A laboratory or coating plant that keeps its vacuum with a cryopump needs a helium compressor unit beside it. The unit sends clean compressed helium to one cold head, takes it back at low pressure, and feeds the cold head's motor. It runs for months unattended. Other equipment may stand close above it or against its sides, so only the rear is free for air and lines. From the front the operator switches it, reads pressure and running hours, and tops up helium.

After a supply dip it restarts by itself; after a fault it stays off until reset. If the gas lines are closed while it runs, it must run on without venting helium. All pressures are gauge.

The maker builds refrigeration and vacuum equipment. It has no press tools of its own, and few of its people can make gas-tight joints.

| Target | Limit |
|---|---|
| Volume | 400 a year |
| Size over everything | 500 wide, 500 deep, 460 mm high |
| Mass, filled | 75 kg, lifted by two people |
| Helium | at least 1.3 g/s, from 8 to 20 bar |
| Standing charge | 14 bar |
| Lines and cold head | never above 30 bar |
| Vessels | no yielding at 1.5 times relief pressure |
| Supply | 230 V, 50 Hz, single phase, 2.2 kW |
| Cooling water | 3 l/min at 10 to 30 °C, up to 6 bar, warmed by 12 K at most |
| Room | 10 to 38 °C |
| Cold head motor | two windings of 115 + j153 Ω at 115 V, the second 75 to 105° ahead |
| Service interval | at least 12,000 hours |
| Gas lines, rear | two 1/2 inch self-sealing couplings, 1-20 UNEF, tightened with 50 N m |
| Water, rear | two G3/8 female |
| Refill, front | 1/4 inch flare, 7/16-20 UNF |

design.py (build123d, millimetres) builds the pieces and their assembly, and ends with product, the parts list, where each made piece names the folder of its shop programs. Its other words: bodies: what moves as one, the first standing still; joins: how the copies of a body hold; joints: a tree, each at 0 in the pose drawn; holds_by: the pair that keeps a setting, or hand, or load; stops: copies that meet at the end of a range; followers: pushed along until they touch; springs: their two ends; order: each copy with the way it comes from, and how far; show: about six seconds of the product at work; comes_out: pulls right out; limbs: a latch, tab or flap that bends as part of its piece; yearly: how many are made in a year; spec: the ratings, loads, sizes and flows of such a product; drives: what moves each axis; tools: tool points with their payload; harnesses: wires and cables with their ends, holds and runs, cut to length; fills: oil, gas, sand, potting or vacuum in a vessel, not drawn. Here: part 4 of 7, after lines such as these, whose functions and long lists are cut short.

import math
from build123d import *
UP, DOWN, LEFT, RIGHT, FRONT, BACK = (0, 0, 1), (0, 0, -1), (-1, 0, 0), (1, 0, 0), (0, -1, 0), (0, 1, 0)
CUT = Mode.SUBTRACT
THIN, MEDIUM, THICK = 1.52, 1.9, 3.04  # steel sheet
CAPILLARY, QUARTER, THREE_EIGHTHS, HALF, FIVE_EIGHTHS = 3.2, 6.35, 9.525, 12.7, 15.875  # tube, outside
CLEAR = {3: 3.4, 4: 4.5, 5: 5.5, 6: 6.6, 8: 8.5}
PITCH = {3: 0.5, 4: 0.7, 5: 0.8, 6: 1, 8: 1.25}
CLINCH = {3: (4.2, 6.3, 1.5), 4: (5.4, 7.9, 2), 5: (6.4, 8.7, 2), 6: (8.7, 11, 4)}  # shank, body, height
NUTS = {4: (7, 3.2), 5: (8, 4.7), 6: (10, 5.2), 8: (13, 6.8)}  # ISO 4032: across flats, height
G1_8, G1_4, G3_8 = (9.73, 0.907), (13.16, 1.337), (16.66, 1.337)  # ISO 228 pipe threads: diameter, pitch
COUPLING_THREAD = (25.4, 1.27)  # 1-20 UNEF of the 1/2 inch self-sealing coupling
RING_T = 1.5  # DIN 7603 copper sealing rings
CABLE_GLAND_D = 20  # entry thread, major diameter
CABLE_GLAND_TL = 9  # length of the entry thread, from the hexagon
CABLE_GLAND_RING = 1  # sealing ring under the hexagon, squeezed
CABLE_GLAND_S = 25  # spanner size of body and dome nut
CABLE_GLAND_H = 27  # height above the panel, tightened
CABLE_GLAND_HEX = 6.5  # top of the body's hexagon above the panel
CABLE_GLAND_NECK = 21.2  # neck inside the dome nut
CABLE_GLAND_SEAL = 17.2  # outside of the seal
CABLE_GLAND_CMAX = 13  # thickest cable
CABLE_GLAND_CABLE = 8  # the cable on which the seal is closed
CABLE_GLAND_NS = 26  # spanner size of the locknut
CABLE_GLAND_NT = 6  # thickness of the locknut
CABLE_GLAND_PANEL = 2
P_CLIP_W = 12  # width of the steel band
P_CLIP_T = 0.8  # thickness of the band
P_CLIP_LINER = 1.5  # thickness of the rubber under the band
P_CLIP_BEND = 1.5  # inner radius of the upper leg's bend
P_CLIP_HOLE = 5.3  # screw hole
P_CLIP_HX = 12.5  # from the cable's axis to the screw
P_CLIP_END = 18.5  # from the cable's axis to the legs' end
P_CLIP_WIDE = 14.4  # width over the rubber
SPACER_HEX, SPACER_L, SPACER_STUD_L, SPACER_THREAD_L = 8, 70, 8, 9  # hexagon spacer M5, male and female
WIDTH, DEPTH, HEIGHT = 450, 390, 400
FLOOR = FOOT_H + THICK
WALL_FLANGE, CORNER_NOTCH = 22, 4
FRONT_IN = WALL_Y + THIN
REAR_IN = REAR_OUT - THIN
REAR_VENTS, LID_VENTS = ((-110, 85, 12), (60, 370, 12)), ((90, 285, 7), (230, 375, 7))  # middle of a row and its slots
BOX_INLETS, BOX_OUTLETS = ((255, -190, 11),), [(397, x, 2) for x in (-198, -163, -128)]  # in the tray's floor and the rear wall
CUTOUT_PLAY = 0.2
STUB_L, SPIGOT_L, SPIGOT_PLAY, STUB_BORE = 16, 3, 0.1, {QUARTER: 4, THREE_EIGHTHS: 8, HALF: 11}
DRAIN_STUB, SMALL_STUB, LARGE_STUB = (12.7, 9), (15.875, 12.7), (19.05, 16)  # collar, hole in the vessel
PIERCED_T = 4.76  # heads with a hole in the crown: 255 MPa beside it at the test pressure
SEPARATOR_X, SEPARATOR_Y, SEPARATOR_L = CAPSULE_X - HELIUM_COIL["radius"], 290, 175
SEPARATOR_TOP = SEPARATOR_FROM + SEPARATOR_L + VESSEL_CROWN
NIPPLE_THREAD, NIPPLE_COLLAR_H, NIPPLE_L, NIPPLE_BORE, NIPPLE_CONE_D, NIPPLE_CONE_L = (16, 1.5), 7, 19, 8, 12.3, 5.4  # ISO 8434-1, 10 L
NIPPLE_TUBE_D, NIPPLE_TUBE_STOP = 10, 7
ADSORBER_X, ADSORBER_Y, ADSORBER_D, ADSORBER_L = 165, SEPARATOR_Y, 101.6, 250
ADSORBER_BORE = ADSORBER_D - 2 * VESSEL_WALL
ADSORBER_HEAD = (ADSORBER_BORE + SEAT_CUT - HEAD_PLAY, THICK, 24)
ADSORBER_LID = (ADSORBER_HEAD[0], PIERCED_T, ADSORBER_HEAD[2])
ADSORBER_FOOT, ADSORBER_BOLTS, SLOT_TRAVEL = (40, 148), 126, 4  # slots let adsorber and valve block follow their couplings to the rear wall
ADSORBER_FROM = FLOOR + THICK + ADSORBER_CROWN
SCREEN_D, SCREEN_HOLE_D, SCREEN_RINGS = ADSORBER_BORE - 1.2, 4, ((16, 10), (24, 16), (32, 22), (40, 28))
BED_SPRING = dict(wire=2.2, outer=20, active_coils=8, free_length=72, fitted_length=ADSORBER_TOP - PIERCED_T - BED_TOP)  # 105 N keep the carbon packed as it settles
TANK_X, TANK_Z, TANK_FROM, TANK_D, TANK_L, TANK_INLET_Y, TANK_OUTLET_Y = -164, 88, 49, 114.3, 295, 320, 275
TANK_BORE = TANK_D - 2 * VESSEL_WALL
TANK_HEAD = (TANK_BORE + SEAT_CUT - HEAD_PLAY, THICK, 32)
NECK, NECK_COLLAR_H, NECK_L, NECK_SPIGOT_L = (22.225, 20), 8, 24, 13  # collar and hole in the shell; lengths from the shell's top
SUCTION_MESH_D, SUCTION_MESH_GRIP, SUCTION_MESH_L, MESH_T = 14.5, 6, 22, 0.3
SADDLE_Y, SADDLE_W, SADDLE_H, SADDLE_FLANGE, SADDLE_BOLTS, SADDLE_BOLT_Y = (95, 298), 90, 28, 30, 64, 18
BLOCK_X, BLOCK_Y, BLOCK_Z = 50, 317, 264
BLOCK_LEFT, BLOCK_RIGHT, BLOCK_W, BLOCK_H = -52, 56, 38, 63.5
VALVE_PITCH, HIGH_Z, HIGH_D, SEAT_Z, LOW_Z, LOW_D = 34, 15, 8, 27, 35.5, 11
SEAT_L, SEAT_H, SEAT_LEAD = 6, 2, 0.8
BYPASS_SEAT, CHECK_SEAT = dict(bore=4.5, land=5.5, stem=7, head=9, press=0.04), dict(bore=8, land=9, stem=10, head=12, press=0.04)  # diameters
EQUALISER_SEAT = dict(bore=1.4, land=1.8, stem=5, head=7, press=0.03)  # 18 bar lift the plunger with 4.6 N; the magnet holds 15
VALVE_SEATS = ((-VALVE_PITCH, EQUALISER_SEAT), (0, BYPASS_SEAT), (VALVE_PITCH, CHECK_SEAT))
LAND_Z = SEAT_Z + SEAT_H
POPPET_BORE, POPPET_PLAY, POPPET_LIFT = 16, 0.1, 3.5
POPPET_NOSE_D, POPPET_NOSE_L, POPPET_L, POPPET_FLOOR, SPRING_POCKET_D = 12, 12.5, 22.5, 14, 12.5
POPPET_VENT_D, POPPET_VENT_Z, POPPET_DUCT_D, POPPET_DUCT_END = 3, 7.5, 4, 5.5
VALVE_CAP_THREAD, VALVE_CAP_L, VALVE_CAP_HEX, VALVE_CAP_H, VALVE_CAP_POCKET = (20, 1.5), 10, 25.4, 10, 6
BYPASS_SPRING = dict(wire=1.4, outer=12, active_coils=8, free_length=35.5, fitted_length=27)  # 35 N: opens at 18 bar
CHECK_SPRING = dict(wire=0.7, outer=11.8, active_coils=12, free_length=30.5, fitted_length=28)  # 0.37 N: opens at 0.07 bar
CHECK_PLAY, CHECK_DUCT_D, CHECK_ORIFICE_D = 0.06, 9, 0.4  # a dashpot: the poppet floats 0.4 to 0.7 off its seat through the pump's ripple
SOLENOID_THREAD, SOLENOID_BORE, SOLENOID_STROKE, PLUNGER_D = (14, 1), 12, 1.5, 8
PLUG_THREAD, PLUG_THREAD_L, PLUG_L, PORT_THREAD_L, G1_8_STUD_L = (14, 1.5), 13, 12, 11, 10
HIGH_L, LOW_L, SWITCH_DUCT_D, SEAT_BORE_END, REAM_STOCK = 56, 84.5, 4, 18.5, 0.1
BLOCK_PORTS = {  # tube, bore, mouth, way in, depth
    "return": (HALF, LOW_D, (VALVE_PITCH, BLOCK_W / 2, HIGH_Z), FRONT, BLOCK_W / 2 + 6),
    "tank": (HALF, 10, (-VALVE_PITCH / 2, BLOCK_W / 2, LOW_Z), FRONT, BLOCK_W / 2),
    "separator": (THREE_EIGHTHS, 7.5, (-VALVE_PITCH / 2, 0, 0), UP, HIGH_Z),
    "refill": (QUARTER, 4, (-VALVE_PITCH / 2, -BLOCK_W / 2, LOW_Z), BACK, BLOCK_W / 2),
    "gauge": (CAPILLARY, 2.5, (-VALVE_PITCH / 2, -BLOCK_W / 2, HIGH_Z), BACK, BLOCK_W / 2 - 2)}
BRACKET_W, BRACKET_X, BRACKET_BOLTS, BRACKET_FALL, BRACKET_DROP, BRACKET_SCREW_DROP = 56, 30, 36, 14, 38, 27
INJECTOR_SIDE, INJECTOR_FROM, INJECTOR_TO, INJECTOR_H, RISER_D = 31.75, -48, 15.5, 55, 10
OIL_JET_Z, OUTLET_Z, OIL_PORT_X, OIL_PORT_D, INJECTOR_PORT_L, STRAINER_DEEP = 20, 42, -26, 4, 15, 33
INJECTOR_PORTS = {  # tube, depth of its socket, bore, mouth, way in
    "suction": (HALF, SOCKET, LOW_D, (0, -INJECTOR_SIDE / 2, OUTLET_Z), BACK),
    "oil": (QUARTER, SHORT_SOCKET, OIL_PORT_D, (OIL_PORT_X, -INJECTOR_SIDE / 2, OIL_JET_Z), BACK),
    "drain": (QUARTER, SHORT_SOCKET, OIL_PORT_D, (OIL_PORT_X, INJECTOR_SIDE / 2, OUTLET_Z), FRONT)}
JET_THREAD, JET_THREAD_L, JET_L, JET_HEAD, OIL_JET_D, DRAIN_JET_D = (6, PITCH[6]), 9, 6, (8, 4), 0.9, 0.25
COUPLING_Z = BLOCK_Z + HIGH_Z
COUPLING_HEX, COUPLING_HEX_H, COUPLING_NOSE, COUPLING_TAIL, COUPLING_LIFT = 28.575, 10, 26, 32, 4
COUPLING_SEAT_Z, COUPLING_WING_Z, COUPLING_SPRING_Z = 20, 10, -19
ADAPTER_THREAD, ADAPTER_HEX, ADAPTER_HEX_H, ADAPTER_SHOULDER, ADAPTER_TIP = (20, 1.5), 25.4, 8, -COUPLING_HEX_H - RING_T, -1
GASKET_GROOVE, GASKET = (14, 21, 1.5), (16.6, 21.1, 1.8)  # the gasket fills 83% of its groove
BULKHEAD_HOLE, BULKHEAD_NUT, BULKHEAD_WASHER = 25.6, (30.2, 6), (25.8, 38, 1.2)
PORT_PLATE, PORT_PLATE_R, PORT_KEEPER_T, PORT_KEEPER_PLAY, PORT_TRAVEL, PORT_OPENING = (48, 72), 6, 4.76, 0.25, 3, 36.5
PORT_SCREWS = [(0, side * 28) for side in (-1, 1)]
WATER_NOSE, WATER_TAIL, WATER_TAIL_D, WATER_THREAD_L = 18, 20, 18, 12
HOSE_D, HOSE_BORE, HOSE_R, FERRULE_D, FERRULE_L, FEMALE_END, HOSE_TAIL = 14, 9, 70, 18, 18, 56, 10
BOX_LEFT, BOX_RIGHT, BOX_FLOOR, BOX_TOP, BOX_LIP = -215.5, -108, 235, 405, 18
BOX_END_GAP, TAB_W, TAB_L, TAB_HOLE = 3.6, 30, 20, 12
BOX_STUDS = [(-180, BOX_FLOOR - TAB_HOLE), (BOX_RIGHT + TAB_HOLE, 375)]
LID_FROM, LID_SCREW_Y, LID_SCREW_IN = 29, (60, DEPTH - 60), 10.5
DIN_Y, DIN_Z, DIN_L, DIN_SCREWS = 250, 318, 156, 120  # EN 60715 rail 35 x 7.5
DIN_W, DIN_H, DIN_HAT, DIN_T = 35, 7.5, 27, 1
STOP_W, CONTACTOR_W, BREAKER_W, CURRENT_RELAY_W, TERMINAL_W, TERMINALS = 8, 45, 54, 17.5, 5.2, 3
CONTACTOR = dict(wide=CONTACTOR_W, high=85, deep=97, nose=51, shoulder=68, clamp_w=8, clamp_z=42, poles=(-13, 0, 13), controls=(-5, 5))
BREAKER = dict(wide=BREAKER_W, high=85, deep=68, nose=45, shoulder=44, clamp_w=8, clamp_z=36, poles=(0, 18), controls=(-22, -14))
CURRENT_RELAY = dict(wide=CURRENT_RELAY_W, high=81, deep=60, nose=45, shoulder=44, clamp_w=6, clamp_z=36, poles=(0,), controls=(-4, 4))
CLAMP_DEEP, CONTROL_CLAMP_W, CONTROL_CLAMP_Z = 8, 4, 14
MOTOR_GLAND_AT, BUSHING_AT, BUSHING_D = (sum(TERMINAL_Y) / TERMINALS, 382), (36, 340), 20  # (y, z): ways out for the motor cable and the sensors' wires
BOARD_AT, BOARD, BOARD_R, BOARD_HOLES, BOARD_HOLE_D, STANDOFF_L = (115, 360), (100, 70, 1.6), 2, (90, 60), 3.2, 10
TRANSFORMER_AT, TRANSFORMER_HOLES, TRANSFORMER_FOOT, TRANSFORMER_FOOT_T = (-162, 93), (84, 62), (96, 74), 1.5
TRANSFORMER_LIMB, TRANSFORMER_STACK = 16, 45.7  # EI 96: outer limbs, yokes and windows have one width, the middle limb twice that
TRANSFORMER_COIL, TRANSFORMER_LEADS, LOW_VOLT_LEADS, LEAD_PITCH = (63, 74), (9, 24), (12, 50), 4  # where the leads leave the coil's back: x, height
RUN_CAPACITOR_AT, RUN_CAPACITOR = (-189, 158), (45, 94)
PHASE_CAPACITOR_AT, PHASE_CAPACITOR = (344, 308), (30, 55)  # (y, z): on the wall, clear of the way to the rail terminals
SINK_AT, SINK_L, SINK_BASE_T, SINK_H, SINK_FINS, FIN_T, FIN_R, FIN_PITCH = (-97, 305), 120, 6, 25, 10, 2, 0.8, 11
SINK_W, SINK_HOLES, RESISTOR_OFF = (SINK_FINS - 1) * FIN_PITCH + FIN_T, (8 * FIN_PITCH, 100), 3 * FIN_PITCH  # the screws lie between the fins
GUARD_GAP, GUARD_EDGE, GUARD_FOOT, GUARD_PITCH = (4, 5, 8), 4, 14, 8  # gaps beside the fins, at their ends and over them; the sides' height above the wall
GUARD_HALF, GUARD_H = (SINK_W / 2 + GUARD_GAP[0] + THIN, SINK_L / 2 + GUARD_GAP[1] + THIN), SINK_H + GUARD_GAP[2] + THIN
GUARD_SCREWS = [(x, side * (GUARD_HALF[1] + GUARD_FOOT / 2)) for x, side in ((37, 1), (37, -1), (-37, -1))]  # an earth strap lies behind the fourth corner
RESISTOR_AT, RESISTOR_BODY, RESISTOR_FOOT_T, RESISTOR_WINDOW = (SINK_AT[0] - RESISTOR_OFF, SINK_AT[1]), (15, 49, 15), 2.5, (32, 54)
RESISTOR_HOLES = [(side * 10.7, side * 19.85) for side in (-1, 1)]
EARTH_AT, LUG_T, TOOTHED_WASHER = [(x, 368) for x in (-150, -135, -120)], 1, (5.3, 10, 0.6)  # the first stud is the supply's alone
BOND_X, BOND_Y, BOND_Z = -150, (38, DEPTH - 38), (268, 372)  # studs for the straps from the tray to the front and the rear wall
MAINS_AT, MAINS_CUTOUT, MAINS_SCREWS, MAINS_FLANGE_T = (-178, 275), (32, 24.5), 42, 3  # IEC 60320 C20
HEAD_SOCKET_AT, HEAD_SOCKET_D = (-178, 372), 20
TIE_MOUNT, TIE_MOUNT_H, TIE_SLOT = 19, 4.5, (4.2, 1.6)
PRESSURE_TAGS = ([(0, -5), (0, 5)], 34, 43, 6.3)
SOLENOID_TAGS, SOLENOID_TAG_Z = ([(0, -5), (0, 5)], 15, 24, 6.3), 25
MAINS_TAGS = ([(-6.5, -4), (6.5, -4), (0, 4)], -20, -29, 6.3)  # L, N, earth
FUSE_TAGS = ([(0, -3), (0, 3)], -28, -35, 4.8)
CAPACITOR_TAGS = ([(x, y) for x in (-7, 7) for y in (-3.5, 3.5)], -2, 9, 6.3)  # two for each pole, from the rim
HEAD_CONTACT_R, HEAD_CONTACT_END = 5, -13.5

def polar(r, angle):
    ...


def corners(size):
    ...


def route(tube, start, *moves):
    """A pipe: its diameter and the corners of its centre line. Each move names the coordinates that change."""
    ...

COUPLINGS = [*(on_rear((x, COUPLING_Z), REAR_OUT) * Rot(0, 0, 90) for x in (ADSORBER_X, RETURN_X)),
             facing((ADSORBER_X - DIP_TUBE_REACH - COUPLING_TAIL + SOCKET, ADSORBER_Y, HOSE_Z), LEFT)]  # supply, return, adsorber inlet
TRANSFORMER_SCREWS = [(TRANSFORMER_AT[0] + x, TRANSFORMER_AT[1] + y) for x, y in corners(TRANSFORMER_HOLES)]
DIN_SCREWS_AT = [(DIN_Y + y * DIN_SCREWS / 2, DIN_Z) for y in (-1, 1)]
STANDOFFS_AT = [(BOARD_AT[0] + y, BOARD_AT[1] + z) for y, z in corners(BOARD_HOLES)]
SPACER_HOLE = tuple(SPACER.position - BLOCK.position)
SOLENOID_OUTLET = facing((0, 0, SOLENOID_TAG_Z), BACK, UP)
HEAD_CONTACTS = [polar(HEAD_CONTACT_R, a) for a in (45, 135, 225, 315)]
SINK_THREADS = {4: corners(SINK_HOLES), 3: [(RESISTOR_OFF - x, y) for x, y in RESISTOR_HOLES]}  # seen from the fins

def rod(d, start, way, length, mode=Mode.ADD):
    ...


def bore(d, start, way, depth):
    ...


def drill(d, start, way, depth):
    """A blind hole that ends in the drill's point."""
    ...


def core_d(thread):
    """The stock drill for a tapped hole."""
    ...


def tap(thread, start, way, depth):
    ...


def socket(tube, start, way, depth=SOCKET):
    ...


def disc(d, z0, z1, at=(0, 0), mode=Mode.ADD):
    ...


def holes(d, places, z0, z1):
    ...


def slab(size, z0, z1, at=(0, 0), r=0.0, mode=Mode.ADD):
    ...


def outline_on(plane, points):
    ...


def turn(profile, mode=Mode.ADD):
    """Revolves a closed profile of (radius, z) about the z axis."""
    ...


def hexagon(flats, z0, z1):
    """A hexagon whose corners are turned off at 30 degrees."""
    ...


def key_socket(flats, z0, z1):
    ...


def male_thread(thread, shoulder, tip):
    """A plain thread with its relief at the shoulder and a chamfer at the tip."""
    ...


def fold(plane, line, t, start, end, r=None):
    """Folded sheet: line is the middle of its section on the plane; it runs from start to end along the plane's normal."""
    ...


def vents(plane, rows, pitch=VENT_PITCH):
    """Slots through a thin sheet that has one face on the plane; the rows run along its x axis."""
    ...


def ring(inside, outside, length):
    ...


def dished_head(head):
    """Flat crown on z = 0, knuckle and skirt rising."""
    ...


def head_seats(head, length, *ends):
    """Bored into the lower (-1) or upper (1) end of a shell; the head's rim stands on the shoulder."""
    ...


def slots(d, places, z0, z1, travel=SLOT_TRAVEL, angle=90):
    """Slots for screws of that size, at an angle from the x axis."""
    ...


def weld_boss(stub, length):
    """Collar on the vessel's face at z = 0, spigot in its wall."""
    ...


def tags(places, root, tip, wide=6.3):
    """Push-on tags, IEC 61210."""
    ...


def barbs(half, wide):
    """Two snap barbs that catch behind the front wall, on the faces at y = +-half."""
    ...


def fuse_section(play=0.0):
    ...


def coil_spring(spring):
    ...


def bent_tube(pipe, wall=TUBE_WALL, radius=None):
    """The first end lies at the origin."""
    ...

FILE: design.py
def make_hose_nipple():
    with BuildPart() as nipple:
        weld_boss(LARGE_STUB, NIPPLE_COLLAR_H)
        male_thread(NIPPLE_THREAD, NIPPLE_COLLAR_H, NIPPLE_L)
        disc(NIPPLE_BORE, -SPIGOT_L, NIPPLE_L, mode=CUT)
        turn([(0, NIPPLE_L), (NIPPLE_CONE_D / 2, NIPPLE_L), (NIPPLE_TUBE_D / 2, NIPPLE_L - NIPPLE_CONE_L), (0, NIPPLE_L - NIPPLE_CONE_L)], CUT)  # 24 degree seat
        bore(NIPPLE_TUBE_D, (0, 0, NIPPLE_L), DOWN, NIPPLE_TUBE_STOP)
    return nipple.part


def make_adsorber_shell():
    with BuildPart() as shell:
        add(ring(ADSORBER_BORE, ADSORBER_D, ADSORBER_L))
        head_seats(ADSORBER_HEAD, ADSORBER_L, -1, 1)
        bore(HALF + SPIGOT_PLAY, (0, 0, COUPLING_Z - ADSORBER_FROM), BACK, ADSORBER_D)
    return shell.part


def make_adsorber_bottom():
    with BuildPart() as head:
        dished_head(ADSORBER_HEAD)
    return head.part


def make_adsorber_top():
    with BuildPart() as head:
        dished_head(ADSORBER_LID)
        disc(HALF + SPIGOT_PLAY, 0, PIERCED_T, mode=CUT)
    return head.part


def make_adsorber_foot():
    with BuildPart() as foot:
        slab(ADSORBER_FOOT, 0, THICK, r=8)
        slots(6, [(0, -ADSORBER_BOLTS / 2), (0, ADSORBER_BOLTS / 2)], 0, THICK)
    return foot.part


def make_adsorber_screen():
    with BuildPart() as screen:
        with BuildSketch():
            Circle(SCREEN_D / 2)
            Circle(HALF / 2 + 0.15, mode=CUT)
            for r, count in SCREEN_RINGS:
                with PolarLocations(r, count):
                    Circle(SCREEN_HOLE_D / 2, mode=CUT)
        extrude(amount=THIN)
    return screen.part


def make_bed_spring():
    return coil_spring(BED_SPRING)


def make_tank_shell():
    with BuildPart() as shell:
        add(ring(TANK_BORE, TANK_D, TANK_L))
        head_seats(TANK_HEAD, TANK_L, -1, 1)
        for d, y in ((LARGE_STUB[1], TANK_INLET_Y), (NECK[1], TANK_OUTLET_Y)):
            bore(d, (0, 0, y - TANK_FROM), FRONT, TANK_D)
    return shell.part


def make_tank_head():
    with BuildPart() as head:
        dished_head(TANK_HEAD)
    return head.part


def make_tank_neck():
    """z = 0 is the shell's top. The spigot takes the standpipe, and the nose carries the injection block."""
    with BuildPart() as neck:
        disc(NECK[1] - SPIGOT_PLAY, -NECK_SPIGOT_L, 0)
        disc(NECK[0], 0, NECK_COLLAR_H)
        disc(FIVE_EIGHTHS, NECK_COLLAR_H, NECK_L)
        disc(RISER_D, -NECK_SPIGOT_L, NECK_L, mode=CUT)
        socket(HALF, (0, 0, -NECK_SPIGOT_L), UP)
    return neck.part


def make_suction_mesh():
    """z = 0 is the standpipe's mouth."""
    with BuildPart() as mesh:
        disc(SUCTION_MESH_D, -SUCTION_MESH_GRIP, SUCTION_MESH_L)
        disc(HALF, -SUCTION_MESH_GRIP, 0, mode=CUT)
        disc(SUCTION_MESH_D - 2 * MESH_T, 0, SUCTION_MESH_L - MESH_T, mode=CUT)
    return mesh.part


def make_tank_saddle():
    """An angle whose web cradles the tank; the origin lies on the base, under the web."""
    with BuildPart() as saddle:
        fold(Plane.YZ, [(0, SADDLE_H), (0, MEDIUM / 2), (SADDLE_FLANGE, MEDIUM / 2)], MEDIUM, -SADDLE_W / 2, SADDLE_W / 2)
        bore(TANK_D, (0, -MEDIUM, TANK_Z - FLOOR), BACK, 2 * MEDIUM)
        holes(CLINCH[6][0], [(x * SADDLE_BOLTS / 2, SADDLE_BOLT_Y) for x in (-1, 1)], 0, MEDIUM)
    return saddle.part


# ================================================================ Valves and jets
def make_valve_block():
    """The lower gallery is the high side and the upper one the low side. Return gas enters under the check valve's seat."""
    switch_port = (VALVE_PITCH / 2, -BLOCK_W / 2, LOW_Z)
    with BuildPart() as block:
        slab((BLOCK_RIGHT - BLOCK_LEFT, BLOCK_W), 0, BLOCK_H, ((BLOCK_RIGHT + BLOCK_LEFT) / 2, 0))
        drill(HIGH_D, (BLOCK_LEFT, 0, HIGH_Z), RIGHT, HIGH_L)
        tap(G1_8, (BLOCK_LEFT, 0, HIGH_Z), RIGHT, PORT_THREAD_L)  # safety valve
        drill(LOW_D, (BLOCK_RIGHT, 0, LOW_Z), LEFT, LOW_L)
        tap(PLUG_THREAD, (BLOCK_RIGHT, 0, LOW_Z), LEFT, PLUG_THREAD_L)
        for x, seat in VALVE_SEATS:
            bore(seat["stem"], (x, 0, SEAT_Z), DOWN, SEAT_Z - SEAT_BORE_END)
            drill(seat["stem"] - REAM_STOCK, (x, 0, SEAT_Z), DOWN, SEAT_Z - SEAT_BORE_END + 0.5)
        for x in (0, VALVE_PITCH):
            disc(POPPET_BORE, SEAT_Z, BLOCK_H, (x, 0), CUT)
            tap(VALVE_CAP_THREAD, (x, 0, BLOCK_H), DOWN, PORT_THREAD_L)
        disc(SOLENOID_BORE, SEAT_Z, BLOCK_H, (-VALVE_PITCH, 0), CUT)
        tap(SOLENOID_THREAD, (-VALVE_PITCH, 0, BLOCK_H), DOWN, PORT_THREAD_L)
        for tube, d, mouth, way, depth in BLOCK_PORTS.values():
            socket(tube, mouth, way)
            drill(d, mouth, way, depth)
        tap(G1_8, switch_port, BACK, PORT_THREAD_L)
        drill(SWITCH_DUCT_D, switch_port, BACK, BLOCK_W / 2)
        tap((5, PITCH[5]), SPACER_HOLE, BACK, SPACER_THREAD_L)
        for x in (-BRACKET_BOLTS / 2, BRACKET_BOLTS / 2):
            tap((5, PITCH[5]), (BRACKET_X + x, 0, 0), UP, PORT_THREAD_L)
    return block.part


def valve_seat(sizes):
    """Pressed into the valve block as far as its head. The narrow land sets the area on which the pressure acts."""
    bore_r, land_r, head_r, stem_r = sizes["bore"] / 2, sizes["land"] / 2, sizes["head"] / 2, (sizes["stem"] + sizes["press"]) / 2
    with BuildPart() as seat:
        turn([(bore_r, -SEAT_L), (stem_r - SEAT_LEAD / 2, -SEAT_L), (stem_r, SEAT_LEAD - SEAT_L), (stem_r, 0), (head_r, 0), (head_r, SEAT_H / 2),
              (land_r, SEAT_H), (bore_r, SEAT_H)])
    return seat.part


def make_bypass_seat():
    return valve_seat(BYPASS_SEAT)


def make_check_seat():
    return valve_seat(CHECK_SEAT)


def make_equaliser_seat():
    return valve_seat(EQUALISER_SEAT)

def poppet_body(play, duct):
    """The spring room breathes through the duct."""
    with BuildPart() as body:
        disc(POPPET_BORE - play, POPPET_NOSE_L, POPPET_L)
        chamfer(body.edges().filter_by(GeomType.CIRCLE), 0.3)
        disc(POPPET_NOSE_D, 0, POPPET_NOSE_L)
        disc(SPRING_POCKET_D, POPPET_FLOOR, POPPET_L, mode=CUT)
        drill(duct, (0, 0, POPPET_FLOOR), DOWN, POPPET_FLOOR - POPPET_DUCT_END)
    return body.part


def make_valve_poppet():
    """The bypass: its spring room lies open to the low side."""
    with BuildPart() as poppet:
        add(poppet_body(POPPET_PLAY, POPPET_DUCT_D))
        bore(POPPET_VENT_D, (-POPPET_NOSE_D, 0, POPPET_VENT_Z), RIGHT, 2 * POPPET_NOSE_D)
    return poppet.part


def make_check_poppet():
    """Its close guide is a piston, and gas passes to and from the spring room by one fine orifice."""
    with BuildPart() as poppet:
        add(poppet_body(CHECK_PLAY, CHECK_DUCT_D))
        bore(CHECK_ORIFICE_D, (0, 0, POPPET_VENT_Z), LEFT, POPPET_NOSE_D)
    return poppet.part


def make_valve_cap():
    with BuildPart() as cap:
        hexagon(VALVE_CAP_HEX, 0, VALVE_CAP_H)
        male_thread(VALVE_CAP_THREAD, 0, -VALVE_CAP_L)
        disc(SPRING_POCKET_D, -VALVE_CAP_L, VALVE_CAP_POCKET, mode=CUT)
    return cap.part


def make_bypass_spring():
    return coil_spring(BYPASS_SPRING)


def make_check_spring():
    return coil_spring(CHECK_SPRING)


def make_block_bracket():
    """The shelf's upper face lies at z = 0, under the valve block; behind it the shelf falls away under the return coupling."""
    wall, bolts = REAR_IN - BLOCK_Y, (-BRACKET_BOLTS / 2, BRACKET_BOLTS / 2)
    with BuildPart() as bracket:
        fold(Plane.YZ, [(-12, -MEDIUM / 2), (BLOCK_W / 2, -MEDIUM / 2), (wall - MEDIUM / 2, -BRACKET_FALL), (wall - MEDIUM / 2, -BRACKET_DROP)],
             MEDIUM, -BRACKET_W / 2, BRACKET_W / 2)
        slots(5, [(x, 0) for x in bolts], -MEDIUM, 0)
        for x in bolts:
            bore(CLINCH[5][0], (x, wall, -BRACKET_SCREW_DROP), FRONT, MEDIUM)
    return bracket.part


PLUNGER_TIP = LAND_Z + SOLENOID_STROKE - BLOCK_H - RING_T  # below the solenoid valve's shoulder, open


def make_solenoid_body():
    with BuildPart() as body:
        hexagon(19, 0, 8)
        disc(SOLENOID_THREAD[0], -PORT_THREAD_L, 0)
        disc(SOLENOID_BORE - 0.1, -22, 46)
        hexagon(14, 42, 47)
        disc(PLUNGER_D + 0.08, -22, 20, mode=CUT)
    return body.part


def make_solenoid_coil():
    with BuildPart() as coil:
        slab((28, 30), 8, 42, r=5)
        disc(SOLENOID_BORE - 0.1, 8, 42, mode=CUT)
        with Locations(SOLENOID_OUTLET):
            tags(*SOLENOID_TAGS)
    return coil.part


def make_solenoid_plunger():
    with BuildPart() as plunger:
        disc(PLUNGER_D, PLUNGER_TIP, 20)
        chamfer(plunger.edges().group_by(Axis.Z)[0], 0.8)
    return plunger.part


def make_safety_valve():
    with BuildPart() as valve:
        disc(G1_8[0], -G1_8_STUD_L, 0)
        hexagon(17, 0, 10)
        disc(15, 10, 40)
        chamfer(valve.edges().group_by(Axis.Z)[-1], 1.5)
        disc(5, -G1_8_STUD_L, 8, mode=CUT)
        bore(4, (-8, 0, 16), RIGHT, 16)  # vents
    return valve.part


def make_pressure_switch():
    with BuildPart() as switch:
        disc(G1_8[0], -G1_8_STUD_L, 0)
        hexagon(24, 0, 12)
        disc(22, 12, 34)
        chamfer(switch.edges().group_by(Axis.Z)[-1], 2)
        disc(3, -G1_8_STUD_L, 4, mode=CUT)
        tags(*PRESSURE_TAGS)
    return switch.part


def make_screw_plug():
    with BuildPart() as plug:
        male_thread(PLUG_THREAD, 0, -PLUG_L)
        disc(19, 0, 3)
        chamfer(plug.edges().group_by(Axis.Z)[-1], 0.5)
        key_socket(6, -4, 3)
    return plug.part


def make_injection_block():
    """Gas rises from the tank past the oil jet; when it stops, the oil falls into the tank. Each mesh and jet comes out behind its own plug."""
    with BuildPart() as block:
        slab((INJECTOR_TO - INJECTOR_FROM, INJECTOR_SIDE), 0, INJECTOR_H, ((INJECTOR_TO + INJECTOR_FROM) / 2, 0))
        drill(RISER_D, (0, 0, 0), UP, OUTLET_Z + RISER_D / 2)
        socket(FIVE_EIGHTHS, (0, 0, 0), UP)
        for z in (OIL_JET_Z, OUTLET_Z):
            bore(PLUG_THREAD[0], (INJECTOR_FROM, 0, z), RIGHT, PLUG_THREAD_L)
            bore(core_d(PLUG_THREAD), (INJECTOR_FROM, 0, z), RIGHT, STRAINER_DEEP)
            tap(JET_THREAD, (INJECTOR_FROM + STRAINER_DEEP, 0, z), RIGHT, JET_THREAD_L)
        for tube, depth, d, mouth, way in INJECTOR_PORTS.values():
            socket(tube, mouth, way, depth)
            drill(d, mouth, way, INJECTOR_PORT_L)
    return block.part


def make_strainer_mesh():
    """A thimble over the jet's head; the plug presses its rim on the floor at z = 0."""
    inside, top = JET_HEAD[0] + 0.2, STRAINER_DEEP + RING_T - PLUG_L
    with BuildPart() as mesh:
        disc(core_d(PLUG_THREAD) - 0.2, 0, 3)
        disc(inside + 2 * MESH_T, 0, top)
        disc(inside, 0, top - MESH_T, mode=CUT)
    return mesh.part


def make_jet(d):
    with BuildPart() as jet:
        disc(JET_THREAD[0], -JET_L, 0)
        disc(JET_HEAD[0], 0, JET_HEAD[1])
        key_socket(4, 1, JET_HEAD[1])
        disc(d, -JET_L, JET_HEAD[1], mode=CUT)
    return jet.part


# ================================================================ Couplings, hose and water ports
def make_coupling_body():
    with BuildPart() as body:
        disc(COUPLING_THREAD[0], 0, COUPLING_NOSE)
        chamfer(body.edges().group_by(Axis.Z)[-1], 0.9)
        hexagon(COUPLING_HEX, -COUPLING_HEX_H, 0)
        disc(10.5, COUPLING_SEAT_Z, COUPLING_NOSE, mode=CUT)
        disc(16, 0, COUPLING_SEAT_Z, mode=CUT)
        disc(ADAPTER_THREAD[0], -COUPLING_HEX_H, 0, mode=CUT)
        with Locations((0, 0, COUPLING_NOSE - GASKET_GROOVE[2])):
            add(ring(*GASKET_GROOVE), mode=CUT)
    return body.part


def make_coupling_adapter():
    """It is brazed to its pipe alone; body, poppet and spring are screwed on when it is cold. Its nose is the poppet's stop."""
    with BuildPart() as adapter:
        disc(19, -COUPLING_TAIL, ADAPTER_SHOULDER)
        hexagon(ADAPTER_HEX, ADAPTER_SHOULDER - ADAPTER_HEX_H, ADAPTER_SHOULDER)
        male_thread(ADAPTER_THREAD, ADAPTER_SHOULDER, ADAPTER_TIP)
        disc(15.8, ADAPTER_TIP, COUPLING_WING_Z - COUPLING_LIFT)
        disc(10.5, -COUPLING_TAIL, COUPLING_SPRING_Z, mode=CUT)
        disc(13.5, COUPLING_SPRING_Z, COUPLING_WING_Z, mode=CUT)
        socket(HALF, (0, 0, -COUPLING_TAIL), UP)
    return adapter.part


def make_coupling_poppet():
    with BuildPart() as poppet:
        disc(6, COUPLING_WING_Z, COUPLING_NOSE)
        disc(12.5, COUPLING_SEAT_Z - 3, COUPLING_SEAT_Z)
        with BuildSketch(Plane.XY.offset(COUPLING_WING_Z)):
            Rectangle(16, 2)
            Rectangle(2, 16)
            Circle(7.96, mode=Mode.INTERSECT)
        extrude(amount=7)
    return poppet.part


def make_hose_coupling():
    """The female half; its probe holds the male poppet open."""
    with BuildPart() as body:
        disc(23, COUPLING_NOSE, COUPLING_NOSE + 5)
        disc(19, COUPLING_NOSE + 5, FEMALE_END)
        hexagon(25.4, FEMALE_END - 12, FEMALE_END)
        disc(FERRULE_D, FEMALE_END, FEMALE_END + FERRULE_L)
        disc(12, COUPLING_NOSE, FEMALE_END - 10, mode=CUT)
        disc(HOSE_BORE, COUPLING_NOSE, FEMALE_END, mode=CUT)
        disc(HOSE_D, FEMALE_END, FEMALE_END + FERRULE_L, mode=CUT)
        slab((13, 2), COUPLING_NOSE + 4, COUPLING_NOSE + 10)
        disc(5, COUPLING_NOSE - COUPLING_LIFT, COUPLING_NOSE + 10)
    return body.part


def make_coupling_nut():
    with BuildPart() as nut:
        hexagon(BULKHEAD_NUT[0], 11, COUPLING_NOSE + 9)
        disc(COUPLING_THREAD[0], 11, COUPLING_NOSE + 5, mode=CUT)
        disc(19.2, COUPLING_NOSE, COUPLING_NOSE + 9, mode=CUT)
    return nut.part


def make_hose_cone():
    """z = 0 is the end of the nipple that it seals in."""
    with BuildPart() as cone:
        turn([(0, -NIPPLE_CONE_L), (5, -NIPPLE_CONE_L), (NIPPLE_CONE_D / 2, 0), (NIPPLE_CONE_D / 2, 1), (7, 1), (7, 3), (5.5, 3), (5.5, HOSE_TAIL), (0, HOSE_TAIL)])
        disc(FERRULE_D, HOSE_TAIL - 2, HOSE_TAIL + FERRULE_L)
        disc(NIPPLE_BORE, -NIPPLE_CONE_L, HOSE_TAIL, mode=CUT)
        disc(HOSE_D, HOSE_TAIL, HOSE_TAIL + FERRULE_L, mode=CUT)
    return cone.part


def make_hose_nut():
    with BuildPart() as nut:
        hexagon(19, -8, 6)
        disc(NIPPLE_THREAD[0], -8, 3, mode=CUT)
        disc(11.2, 3, 6, mode=CUT)
    return nut.part


HOSE = route(HOSE_D, (COUPLINGS[2] * Pos(0, 0, FEMALE_END)).position, dict(x=SEPARATOR_X), dict(z=SEPARATOR_TOP + NIPPLE_L + HOSE_TAIL))


def make_hose():
    return bent_tube(HOSE, (HOSE_D - HOSE_BORE) / 2, HOSE_R)


def make_water_port():
    with BuildPart() as port:
        male_thread(COUPLING_THREAD, 0, WATER_NOSE)
        hexagon(COUPLING_HEX, -COUPLING_HEX_H, 0)
        disc(WATER_TAIL_D, -WATER_TAIL, -COUPLING_HEX_H)
        tap(G3_8, (0, 0, WATER_NOSE), DOWN, WATER_THREAD_L)
        disc(LOW_D, -WATER_TAIL, WATER_NOSE, mode=CUT)
        socket(HALF, (0, 0, -WATER_TAIL), UP)
    return port.part


def make_port_plate():
    """The port's shoulder and its nut bear on it all round."""
    with BuildPart() as plate:
        slab(PORT_PLATE, 0, THICK, r=PORT_PLATE_R)
        disc(BULKHEAD_HOLE, 0, THICK, mode=CUT)
        slots(5, PORT_SCREWS, 0, THICK, PORT_TRAVEL, 0)
    return plate.part


def port_keeper_blank():
    corner = (COUPLING_HEX + PORT_KEEPER_PLAY) / 2 / math.cos(math.radians(30))
    half = [(PORT_TRAVEL / 2 + x, y) for x, y in (polar(corner, a) for a in (-60, 0, 60))]
    with BuildPart() as blank:
        slab(PORT_PLATE, 0, PORT_KEEPER_T, r=PORT_PLATE_R)
        extrude(outline_on(Plane.XY, half + [(-x, -y) for x, y in half]), PORT_KEEPER_T, mode=CUT)
    return blank.part


def make_port_keeper():
    """It holds two flats of the hexagon, as a spanner does. Water ports and adapters are brazed in a jig that sets these flats square."""
    with BuildPart() as keeper:
        add(port_keeper_blank())
        holes(5, PORT_SCREWS, 0, PORT_KEEPER_T)
    return keeper.part


# ================================================================ Electrics
def make_electrics_tray():
    """The origin lies on the outer corner between floor and wall, in the plane of the cover's front edge."""
    left, top, mid = BOX_LEFT - BOX_RIGHT + THIN / 2, BOX_TOP - BOX_FLOOR - THIN / 2, THIN / 2
    floor_tab, wall_tab = BOX_STUDS[0][0] - BOX_RIGHT, BOX_STUDS[1][1] - BOX_FLOOR
    with BuildPart() as tray:
        fold(Plane.XZ, [(left, BOX_LIP), (left, mid), (-mid, mid), (-mid, top), (-BOX_LIP, top)], THIN, BOX_END_GAP - REAR_IN, -FRONT_IN - BOX_END_GAP)
        for y in (FRONT_IN + mid, REAR_IN - mid):
            fold(Plane.YZ, [(DEPTH / 2, mid), (y, mid), (y, -TAB_L)], THIN, floor_tab - TAB_W / 2, floor_tab + TAB_W / 2)
            fold(Plane.XY, [(-mid, DEPTH / 2), (-mid, y), (TAB_L, y)], THIN, wall_tab - TAB_W / 2, wall_tab + TAB_W / 2)
        for x, z in BOX_STUDS:
            bore(CLEAR[4], (x - BOX_RIGHT, 0, z - BOX_FLOOR), BACK, DEPTH)
        for d, places in ((CLINCH[4][0], TRANSFORMER_SCREWS), (CLEAR[8], [RUN_CAPACITOR_AT]), (5, EARTH_AT)):
            holes(d, [(x - BOX_RIGHT, y) for x, y in places], 0, THIN)
        for d, places in ((CLINCH[4][0], DIN_SCREWS_AT), (CLINCH[3][0], STANDOFFS_AT), (5, zip(BOND_Y, BOND_Z)), (CLEAR[8], [PHASE_CAPACITOR_AT]),
                          (CABLE_GLAND_D + CUTOUT_PLAY, [MOTOR_GLAND_AT]), (BUSHING_D + CUTOUT_PLAY, [BUSHING_AT])):
            for y, z in places:
                bore(d, (0, y, z - BOX_FLOOR), LEFT, THIN)
        for y in LID_SCREW_Y:
            bore(CLINCH[4][0], (-LID_SCREW_IN, y, top - mid), UP, THIN)
            bore(CLINCH[4][0], (left + mid, y, LID_SCREW_IN), LEFT, THIN)
        vents(Plane((-BOX_RIGHT, 0, 0), x_dir=BACK, z_dir=DOWN), BOX_INLETS)
    return tray.part


def make_electrics_lid():
    left, top = BOX_LEFT - BOX_RIGHT, BOX_TOP - BOX_FLOOR
    with BuildPart() as lid:
        fold(Plane.XZ, [(left - THIN / 2, 3), (left - THIN / 2, top + THIN / 2), (-3, top + THIN / 2)], THIN, LID_FROM - DEPTH, -LID_FROM)
        for y in LID_SCREW_Y:
            bore(CLEAR[4], (-LID_SCREW_IN, y, top), UP, THIN)
            bore(CLEAR[4], (left, y, LID_SCREW_IN), LEFT, THIN)
        vents(Plane((left, 0, -BOX_FLOOR), x_dir=BACK, z_dir=RIGHT), LID_VENTS)
    return lid.part


def make_relay_board():
    with BuildPart() as board:
        slab(BOARD, 0, BOARD[2], r=BOARD_R)
        holes(BOARD_HOLE_D, corners(BOARD_HOLES), 0, BOARD[2])
    return board.part


def make_device_rail():
    with BuildPart() as rail:
        slab((DIN_L, DIN_HAT), 0, DIN_H)
        slab((DIN_L, DIN_W), DIN_H - DIN_T, DIN_H)
        slab((DIN_L, DIN_HAT - 2 * DIN_T), DIN_T, DIN_H, mode=CUT)
        holes(CLEAR[4], [(-DIN_SCREWS / 2, 0), (DIN_SCREWS / 2, 0)], 0, DIN_T)
    return rail.part


def make_rail_device(wide, high, deep, nose, shoulder, clamp_w, clamp_z, poles, controls):
    """A device on the 35 mm rail, which runs along x with its foot on z = 0. Each pole has a clamp at +y and -y; coil or auxiliary contact have theirs at -y."""
    with BuildPart() as device:
        slab((wide, high), 2, DIN_H + shoulder)
        slab((wide, nose), 2, DIN_H + deep)
        slab((wide, DIN_W - 3), 2, DIN_H, mode=CUT)
        slab((wide, DIN_W + 0.2), DIN_H - DIN_T - 0.2, DIN_H, mode=CUT)
        for x in poles:
            for side in (-1, 1):
                slab((clamp_w, 2 * CLAMP_DEEP), clamp_z - 4, clamp_z + 4, (x, side * high / 2), mode=CUT)
                disc(0.8 * clamp_w, DIN_H + shoulder - 5, DIN_H + shoulder, (x, side * (high - CLAMP_DEEP) / 2), CUT)  # the clamp's screw
        for x in controls:
            bore(CONTROL_CLAMP_W, (x, -high / 2, CONTROL_CLAMP_Z), BACK, CLAMP_DEEP)
    return device.part


def make_contactor():
    face = DIN_H + CONTACTOR["deep"]
    with BuildPart() as contactor:
        add(make_rail_device(**CONTACTOR))
        slab((14, 9), face - 4, face, r=1, mode=CUT)  # window of the contact carrier
        slab((6, 5), face - 4, face - 0.5)
    return contactor.part


def make_motor_breaker():
    face, wide = DIN_H + BREAKER["deep"], BREAKER_W - 8
    with BuildPart() as breaker:
        add(make_rail_device(**BREAKER))
        slab((wide, 16), face - 6, face, mode=CUT)
        rod(14, (-wide / 2, 0, face - 4), RIGHT, wide)
        with Locations(Pos(0, 0, face - 4) * Rot(35, 0, 0)):  # the toggle, switched on
            Box(wide - 2, 4, 14, align=(Align.CENTER, Align.CENTER, Align.MIN))
    return breaker.part


def make_current_relay():
    """It carries the motor's common lead, and its contact opens when the protector in the capsule cuts the current."""
    face = DIN_H + CURRENT_RELAY["deep"]
    with BuildPart() as relay:
        add(make_rail_device(**CURRENT_RELAY))
        disc(8, face, face + 1.5)  # the setting dial
        slab((1, 8), face + 0.5, face + 1.5, mode=CUT)
    return relay.part


def make_end_stop():
    with BuildPart() as stop:
        slab((STOP_W, 44), 2, 35)
        chamfer(stop.edges().group_by(Axis.Z)[-1].filter_by(Axis.X), 8)
        slab((STOP_W, DIN_W - 3), 2, DIN_H, mode=CUT)
        slab((STOP_W, DIN_W), DIN_H - DIN_T, DIN_H, mode=CUT)
    return stop.part


BOBBIN_FROM, BOBBIN_TO = (TRANSFORMER_FOOT_T + k * TRANSFORMER_LIMB for k in (1, 4))


def make_transformer_core():
    """EI core on its foot frame."""
    with BuildPart() as core:
        slab(TRANSFORMER_FOOT, 0, TRANSFORMER_FOOT_T, r=3)
        holes(CLEAR[4], corners(TRANSFORMER_HOLES), 0, TRANSFORMER_FOOT_T)
        slab((6 * TRANSFORMER_LIMB, TRANSFORMER_STACK), TRANSFORMER_FOOT_T, BOBBIN_TO + TRANSFORMER_LIMB)
        for side in (-1, 1):
            slab((TRANSFORMER_LIMB, TRANSFORMER_STACK), BOBBIN_FROM, BOBBIN_TO, (side * 1.5 * TRANSFORMER_LIMB, 0), mode=CUT)
    return core.part


def make_transformer_coil():
    with BuildPart() as coil:
        slab(TRANSFORMER_COIL, BOBBIN_FROM, BOBBIN_TO, r=10)
        slab((2 * TRANSFORMER_LIMB, TRANSFORMER_STACK), BOBBIN_FROM, BOBBIN_TO, mode=CUT)
    return coil.part


def make_capacitor(size):
    d, high = size
    with BuildPart() as case:
        disc(d, 0, high)
        fillet(case.edges().filter_by(GeomType.CIRCLE), 1)
        disc(d - 4, high - 2, high, mode=CUT)
        disc(8, -10, 0)
        with Locations((0, 0, high)):
            tags(*CAPACITOR_TAGS)
    return case.part


def make_phase_resistor():
    with BuildPart() as resistor:
        slab(RESISTOR_BODY, 0, RESISTOR_BODY[2])
        chamfer(resistor.edges().group_by(Axis.Z)[-1].filter_by(Axis.Y), 3)
        for at in RESISTOR_HOLES:
            slab((7.5, 9), 0, RESISTOR_FOOT_T, at)
        holes(3.2, RESISTOR_HOLES, 0, RESISTOR_FOOT_T)
    return resistor.part


def make_heat_sink():
    """A length of comb extrusion; the resistor lies on z = 0 in thermal paste, and the fins stand upright in the room's air."""
    with BuildPart() as sink:
        with BuildSketch(Plane.XZ):
            Rectangle(SINK_W, SINK_BASE_T, align=(Align.CENTER, Align.MIN))
            with GridLocations(FIN_PITCH, 0, SINK_FINS, 1):
                Rectangle(FIN_T, SINK_H, align=(Align.CENTER, Align.MIN))
        extrude(amount=SINK_L / 2, both=True)
        fillet(sink.edges().filter_by(Axis.Y), FIN_R)
        for d, places in SINK_THREADS.items():
            holes(d, places, 0, SINK_BASE_T)
    return sink.part


def make_heat_sink_guard():
    """A slotted hood that keeps fingers off the fins; z = 0 is the rear wall. Its sides end clear of the mains inlet's flange."""
    (side, end), mid = GUARD_HALF, THIN / 2
    face = GUARD_H - mid
    with BuildPart() as guard:
        fold(Plane.XZ, [(mid - side, GUARD_EDGE), (mid - side, face), (side - mid, face), (side - mid, GUARD_EDGE)], THIN, CORNER_NOTCH - end, end - CORNER_NOTCH)
        fold(Plane.YZ, [(-end - GUARD_FOOT, mid), (mid - end, mid), (mid - end, face), (end - mid, face), (end - mid, mid), (end + GUARD_FOOT, mid)],
             THIN, CORNER_NOTCH - side, side - CORNER_NOTCH)
        holes(CLEAR[4], [(-x, y) for x, y in GUARD_SCREWS], 0, THIN)
        vents(Plane.XY.offset(GUARD_H), [(0, y, 12) for y in (-38, 0, 38)], GUARD_PITCH)
        for y in (-end, end):
            vents(Plane((0, y, GUARD_H / 2), x_dir=UP, z_dir=BACK), [(0, x, 3) for x in (-34, 0, 34)], GUARD_PITCH)
    return guard.part


def make_mains_inlet():
    with BuildPart() as inlet:
        slab((52, 32), 0, MAINS_FLANGE_T, r=5)
        slab((MAINS_CUTOUT[0] - 0.3, MAINS_CUTOUT[1] - 0.3), -20, 0, r=2)
        slab((29, 21), -17, MAINS_FLANGE_T, r=3, mode=CUT)
        holes(CLEAR[3], [(-MAINS_SCREWS / 2, 0), (MAINS_SCREWS / 2, 0)], 0, MAINS_FLANGE_T)
        for at in MAINS_TAGS[0]:
            slab((5, 2), -17, -2, at)
        tags(*MAINS_TAGS)
    return inlet.part


def make_head_socket():
    """z = 0 is the flange behind the wall."""
    with BuildPart() as shell:
        disc(HEAD_SOCKET_D, -8.5, 13)
        disc(24, -2.5, 0)
        with Locations((0, 0, 3)):
            add(ring(15, 17, 10), mode=CUT)
        holes(2.1, HEAD_CONTACTS, 3, 13)
        for at in HEAD_CONTACTS:
            disc(2, HEAD_CONTACT_END, -8.5, at)
    return shell.part


def make_fuse_holder():
    with BuildPart() as holder:
        disc(15.5, 0, 3)
        disc(12, 3, 8)
        slab((1.2, 12), 6.5, 8, mode=CUT)
        extrude(fuse_section(), -12)
        disc(10.5, -28, -12)
        tags(*FUSE_TAGS)
    return holder.part


def cable_gland_helper(s, z, h):
    with BuildPart() as hexagon:
        with Locations((0, 0, z)):
            Cylinder(0.578 * s, h, align=(Align.CENTER, Align.CENTER, Align.MIN))
        chamfer(hexagon.faces().sort_by(Axis.Z)[-1].edges(), 0.05 * s)
        with BuildSketch(Plane.XY.offset(z)):
            RegularPolygon(s / 2, 6, major_radius=False)
        extrude(amount=h, mode=Mode.INTERSECT)
    return hexagon.part


def make_cable_gland_body():
    r, top, end = CABLE_GLAND_D / 2, 0.66 * CABLE_GLAND_H, CABLE_GLAND_RING - CABLE_GLAND_TL
    with BuildPart() as body:
        add(cable_gland_helper(CABLE_GLAND_S, CABLE_GLAND_RING, CABLE_GLAND_HEX - CABLE_GLAND_RING))
        with BuildSketch(Plane.XZ):  # entry thread below, neck for the dome nut above
            Polygon((0, end), (r - 0.7, end), (r, end + 0.7), (r, CABLE_GLAND_RING + 0.5), (CABLE_GLAND_NECK / 2, CABLE_GLAND_RING + 0.5), (CABLE_GLAND_NECK / 2, top), (0, top), align=None)
        revolve(axis=Axis.Z)
        with BuildSketch(Plane.XZ):  # cable bore, and the pocket of the seal
            Polygon((0, -CABLE_GLAND_TL - 1), (CABLE_GLAND_CMAX / 2 + 0.4, -CABLE_GLAND_TL - 1), (CABLE_GLAND_CMAX / 2 + 0.4, CABLE_GLAND_HEX), (CABLE_GLAND_SEAL / 2, CABLE_GLAND_HEX), (CABLE_GLAND_SEAL / 2, top + 1), (0, top + 1), align=None)
        revolve(axis=Axis.Z, mode=Mode.SUBTRACT)
    return body.part


def make_cable_gland_seal():
    with BuildPart() as seal:
        with BuildSketch(Plane.XZ):
            Polygon((CABLE_GLAND_CABLE / 2, CABLE_GLAND_HEX), (CABLE_GLAND_SEAL / 2 - 0.05, CABLE_GLAND_HEX), (CABLE_GLAND_SEAL / 2 - 0.05, 0.7 * CABLE_GLAND_H), (CABLE_GLAND_CMAX / 2 + 0.6, 0.93 * CABLE_GLAND_H), (CABLE_GLAND_CABLE / 2, 0.93 * CABLE_GLAND_H), align=None)
        revolve(axis=Axis.Z)
        with BuildSketch():  # the sealing ring under the hexagon
            Circle(CABLE_GLAND_S / 2)
            Circle(CABLE_GLAND_D / 2 + 0.1, mode=Mode.SUBTRACT)
        extrude(amount=CABLE_GLAND_RING)
    return seal.part


def make_cable_gland_dome_nut():
    low, mouth = CABLE_GLAND_HEX + 1, CABLE_GLAND_CMAX / 2 + 0.7
    with BuildPart() as nut:
        add(cable_gland_helper(CABLE_GLAND_S, low, 0.64 * CABLE_GLAND_H - low))
        with BuildSketch(Plane.XZ):  # the rounded dome
            with BuildLine():
                Polyline((0, low), (0.48 * CABLE_GLAND_S, low), (0.48 * CABLE_GLAND_S, 0.7 * CABLE_GLAND_H))
                RadiusArc((0.48 * CABLE_GLAND_S, 0.7 * CABLE_GLAND_H), (mouth + 0.5, CABLE_GLAND_H), -0.42 * CABLE_GLAND_S)
                Polyline((mouth + 0.5, CABLE_GLAND_H), (0, CABLE_GLAND_H), (0, low))
            make_face()
        revolve(axis=Axis.Z)
        with BuildSketch(Plane.XZ):  # thread, then the cone that squeezes the seal
            Polygon((0, low - 1), (CABLE_GLAND_NECK / 2, low - 1), (CABLE_GLAND_NECK / 2, 0.67 * CABLE_GLAND_H), (CABLE_GLAND_SEAL / 2, 0.7 * CABLE_GLAND_H + 0.1), (mouth, 0.93 * CABLE_GLAND_H), (mouth, CABLE_GLAND_H + 1), (0, CABLE_GLAND_H + 1), align=None)
        revolve(axis=Axis.Z, mode=Mode.SUBTRACT)
    return nut.part


def make_cable_gland_locknut():
    with BuildPart() as nut:
        add(cable_gland_helper(CABLE_GLAND_NS, CABLE_GLAND_PANEL, CABLE_GLAND_NT), rotation=(180, 0, 0))
        Cylinder(CABLE_GLAND_D / 2 + 0.05, 4 * CABLE_GLAND_H, mode=Mode.SUBTRACT)
    return nut.part


def make_cable_bushing():
    with BuildPart() as bushing:
        disc(BUSHING_D + 3, 0, 1.6)
        disc(BUSHING_D, -9, 0)
        barbs(BUSHING_D / 2, 3)
        disc(BUSHING_D - 3, -9, 1.6, mode=CUT)
        fillet(bushing.edges().group_by(Axis.Z)[-1], 0.8)
    return bushing.part


def make_p_clip_band(d):
    r, b = d / 2 + P_CLIP_LINER + P_CLIP_T / 2, P_CLIP_BEND + P_CLIP_T / 2  # to the middle of the band: the loop, the upper leg's bend
    axis, upper = r + P_CLIP_T / 2, 1.5 * P_CLIP_T + 0.2
    fall = math.degrees(math.asin((axis - upper - b) / (r + b)))
    knee = polar(r + b, fall)[0]
    with BuildPart() as band:
        with BuildLine(Plane.XZ) as path:
            Line((P_CLIP_END, P_CLIP_T / 2), (0, P_CLIP_T / 2))
            CenterArc((0, axis), r, -90, -270 - fall)
            CenterArc((knee, upper + b), b, 180 - fall, 90 + fall)
            Line((knee, upper), (P_CLIP_END, upper))
        with BuildSketch(Plane((P_CLIP_END, 0, P_CLIP_T / 2), x_dir=BACK, z_dir=LEFT)):
            Rectangle(P_CLIP_W, P_CLIP_T)
        sweep(path=path.line)
        holes(P_CLIP_HOLE, [(P_CLIP_HX, 0)], 0, axis)
        fillet(band.edges().filter_by(Axis.Z).group_by(Axis.X)[-1], 0.4 * P_CLIP_W)
    return band.part


def make_p_clip_liner(d, run, arc):
    with BuildPart() as liner:
        with BuildSketch(Plane.YZ) as channel:  # it grips the band's edges
            with Locations((0, (P_CLIP_T + P_CLIP_LINER - 0.8) / 2)):
                Rectangle(P_CLIP_WIDE, P_CLIP_T + P_CLIP_LINER + 0.8)
            with Locations((0, P_CLIP_T / 2)):
                Rectangle(P_CLIP_W + 0.1, P_CLIP_T + 0.1, mode=CUT)
            with Locations((0, -0.5)):
                Rectangle(P_CLIP_W - 4, 1.2, mode=CUT)
        extrude(amount=run)
        revolve(channel.sketch, axis=Axis((0, 0, d / 2 + P_CLIP_LINER + P_CLIP_T), BACK), revolution_arc=arc)
        split(bisect_by=Plane.XY)
    return liner.part


def make_clip_spacer():
    with BuildPart() as spacer:
        shank(5, SPACER_STUD_L)
        hexagon(SPACER_HEX, 0, SPACER_L)
        bore(5, (0, 0, SPACER_L), DOWN, SPACER_THREAD_L)
    return spacer.part


def make_tie_mount():
    with BuildPart() as mount:
        slab((TIE_MOUNT, TIE_MOUNT), 0, 1.7, r=1.5)
        slab((9, 9), 0, TIE_MOUNT_H, r=1)
        slab((TIE_SLOT[0], TIE_MOUNT), 1.7, 1.7 + TIE_SLOT[1], mode=CUT)
    return mount.part


# ================================================================ Fasteners
def shank(d, length):
    turn([(0, 0), (d / 2, 0), (d / 2, 0.12 * d - length), (0.38 * d, -length), (0, -length)])


def make_cap_screw(d, length):
    head, key = {3: (5.5, 2.5), 4: (7, 3), 5: (8.5, 4), 6: (10, 5)}[d]  # ISO 4762
    with BuildPart() as screw:
        shank(d, length)
        disc(head, 0, d)
        chamfer(screw.edges().group_by(Axis.Z)[-1], d / 10)
        key_socket(key, 0.45 * d, d)
    return screw.part


def make_button_screw(d, length):
    head, high, key = {3: (5.7, 1.65, 2), 4: (7.6, 2.2, 2.5), 5: (9.5, 2.75, 3)}[d]  # ISO 7380
    with BuildPart() as screw:
        shank(d, length)
        with BuildSketch(Plane.XZ):
            with BuildLine():
                dome = RadiusArc((0.4 * d, high), (head / 2, 0.15 * high), 0.55 * head)
                Polyline(dome @ 1, (head / 2, 0), (0, 0), (0, high), dome @ 0)
            make_face()
        revolve(axis=Axis.Z)
        key_socket(key, 0.4 * high, high)
    return screw.part


def make_hexagon_bolt(length):
    with BuildPart() as bolt:  # ISO 4017 M6
        shank(6, length)
        hexagon(NUTS[6][0], 0, 4)
    return bolt.part


def make_fascia_screw():
    with BuildPart() as screw:  # ISO 10642 M3 x 8
        shank(3, 8)
        turn([(0, 0), (3.36, 0), (1.5, -1.86), (0, -1.86)])
        key_socket(2, -1.3, 0)
    return screw.part


def make_gauge_screw():
    with BuildPart() as screw:  # ISO 2009 M3 x 10
        shank(3, 10)
        turn([(0, 0), (2.8, 0), (1.5, -1.3), (0, -1.3)])
        slab((0.8, 5.6), -0.7, 0, mode=CUT)
    return screw.part
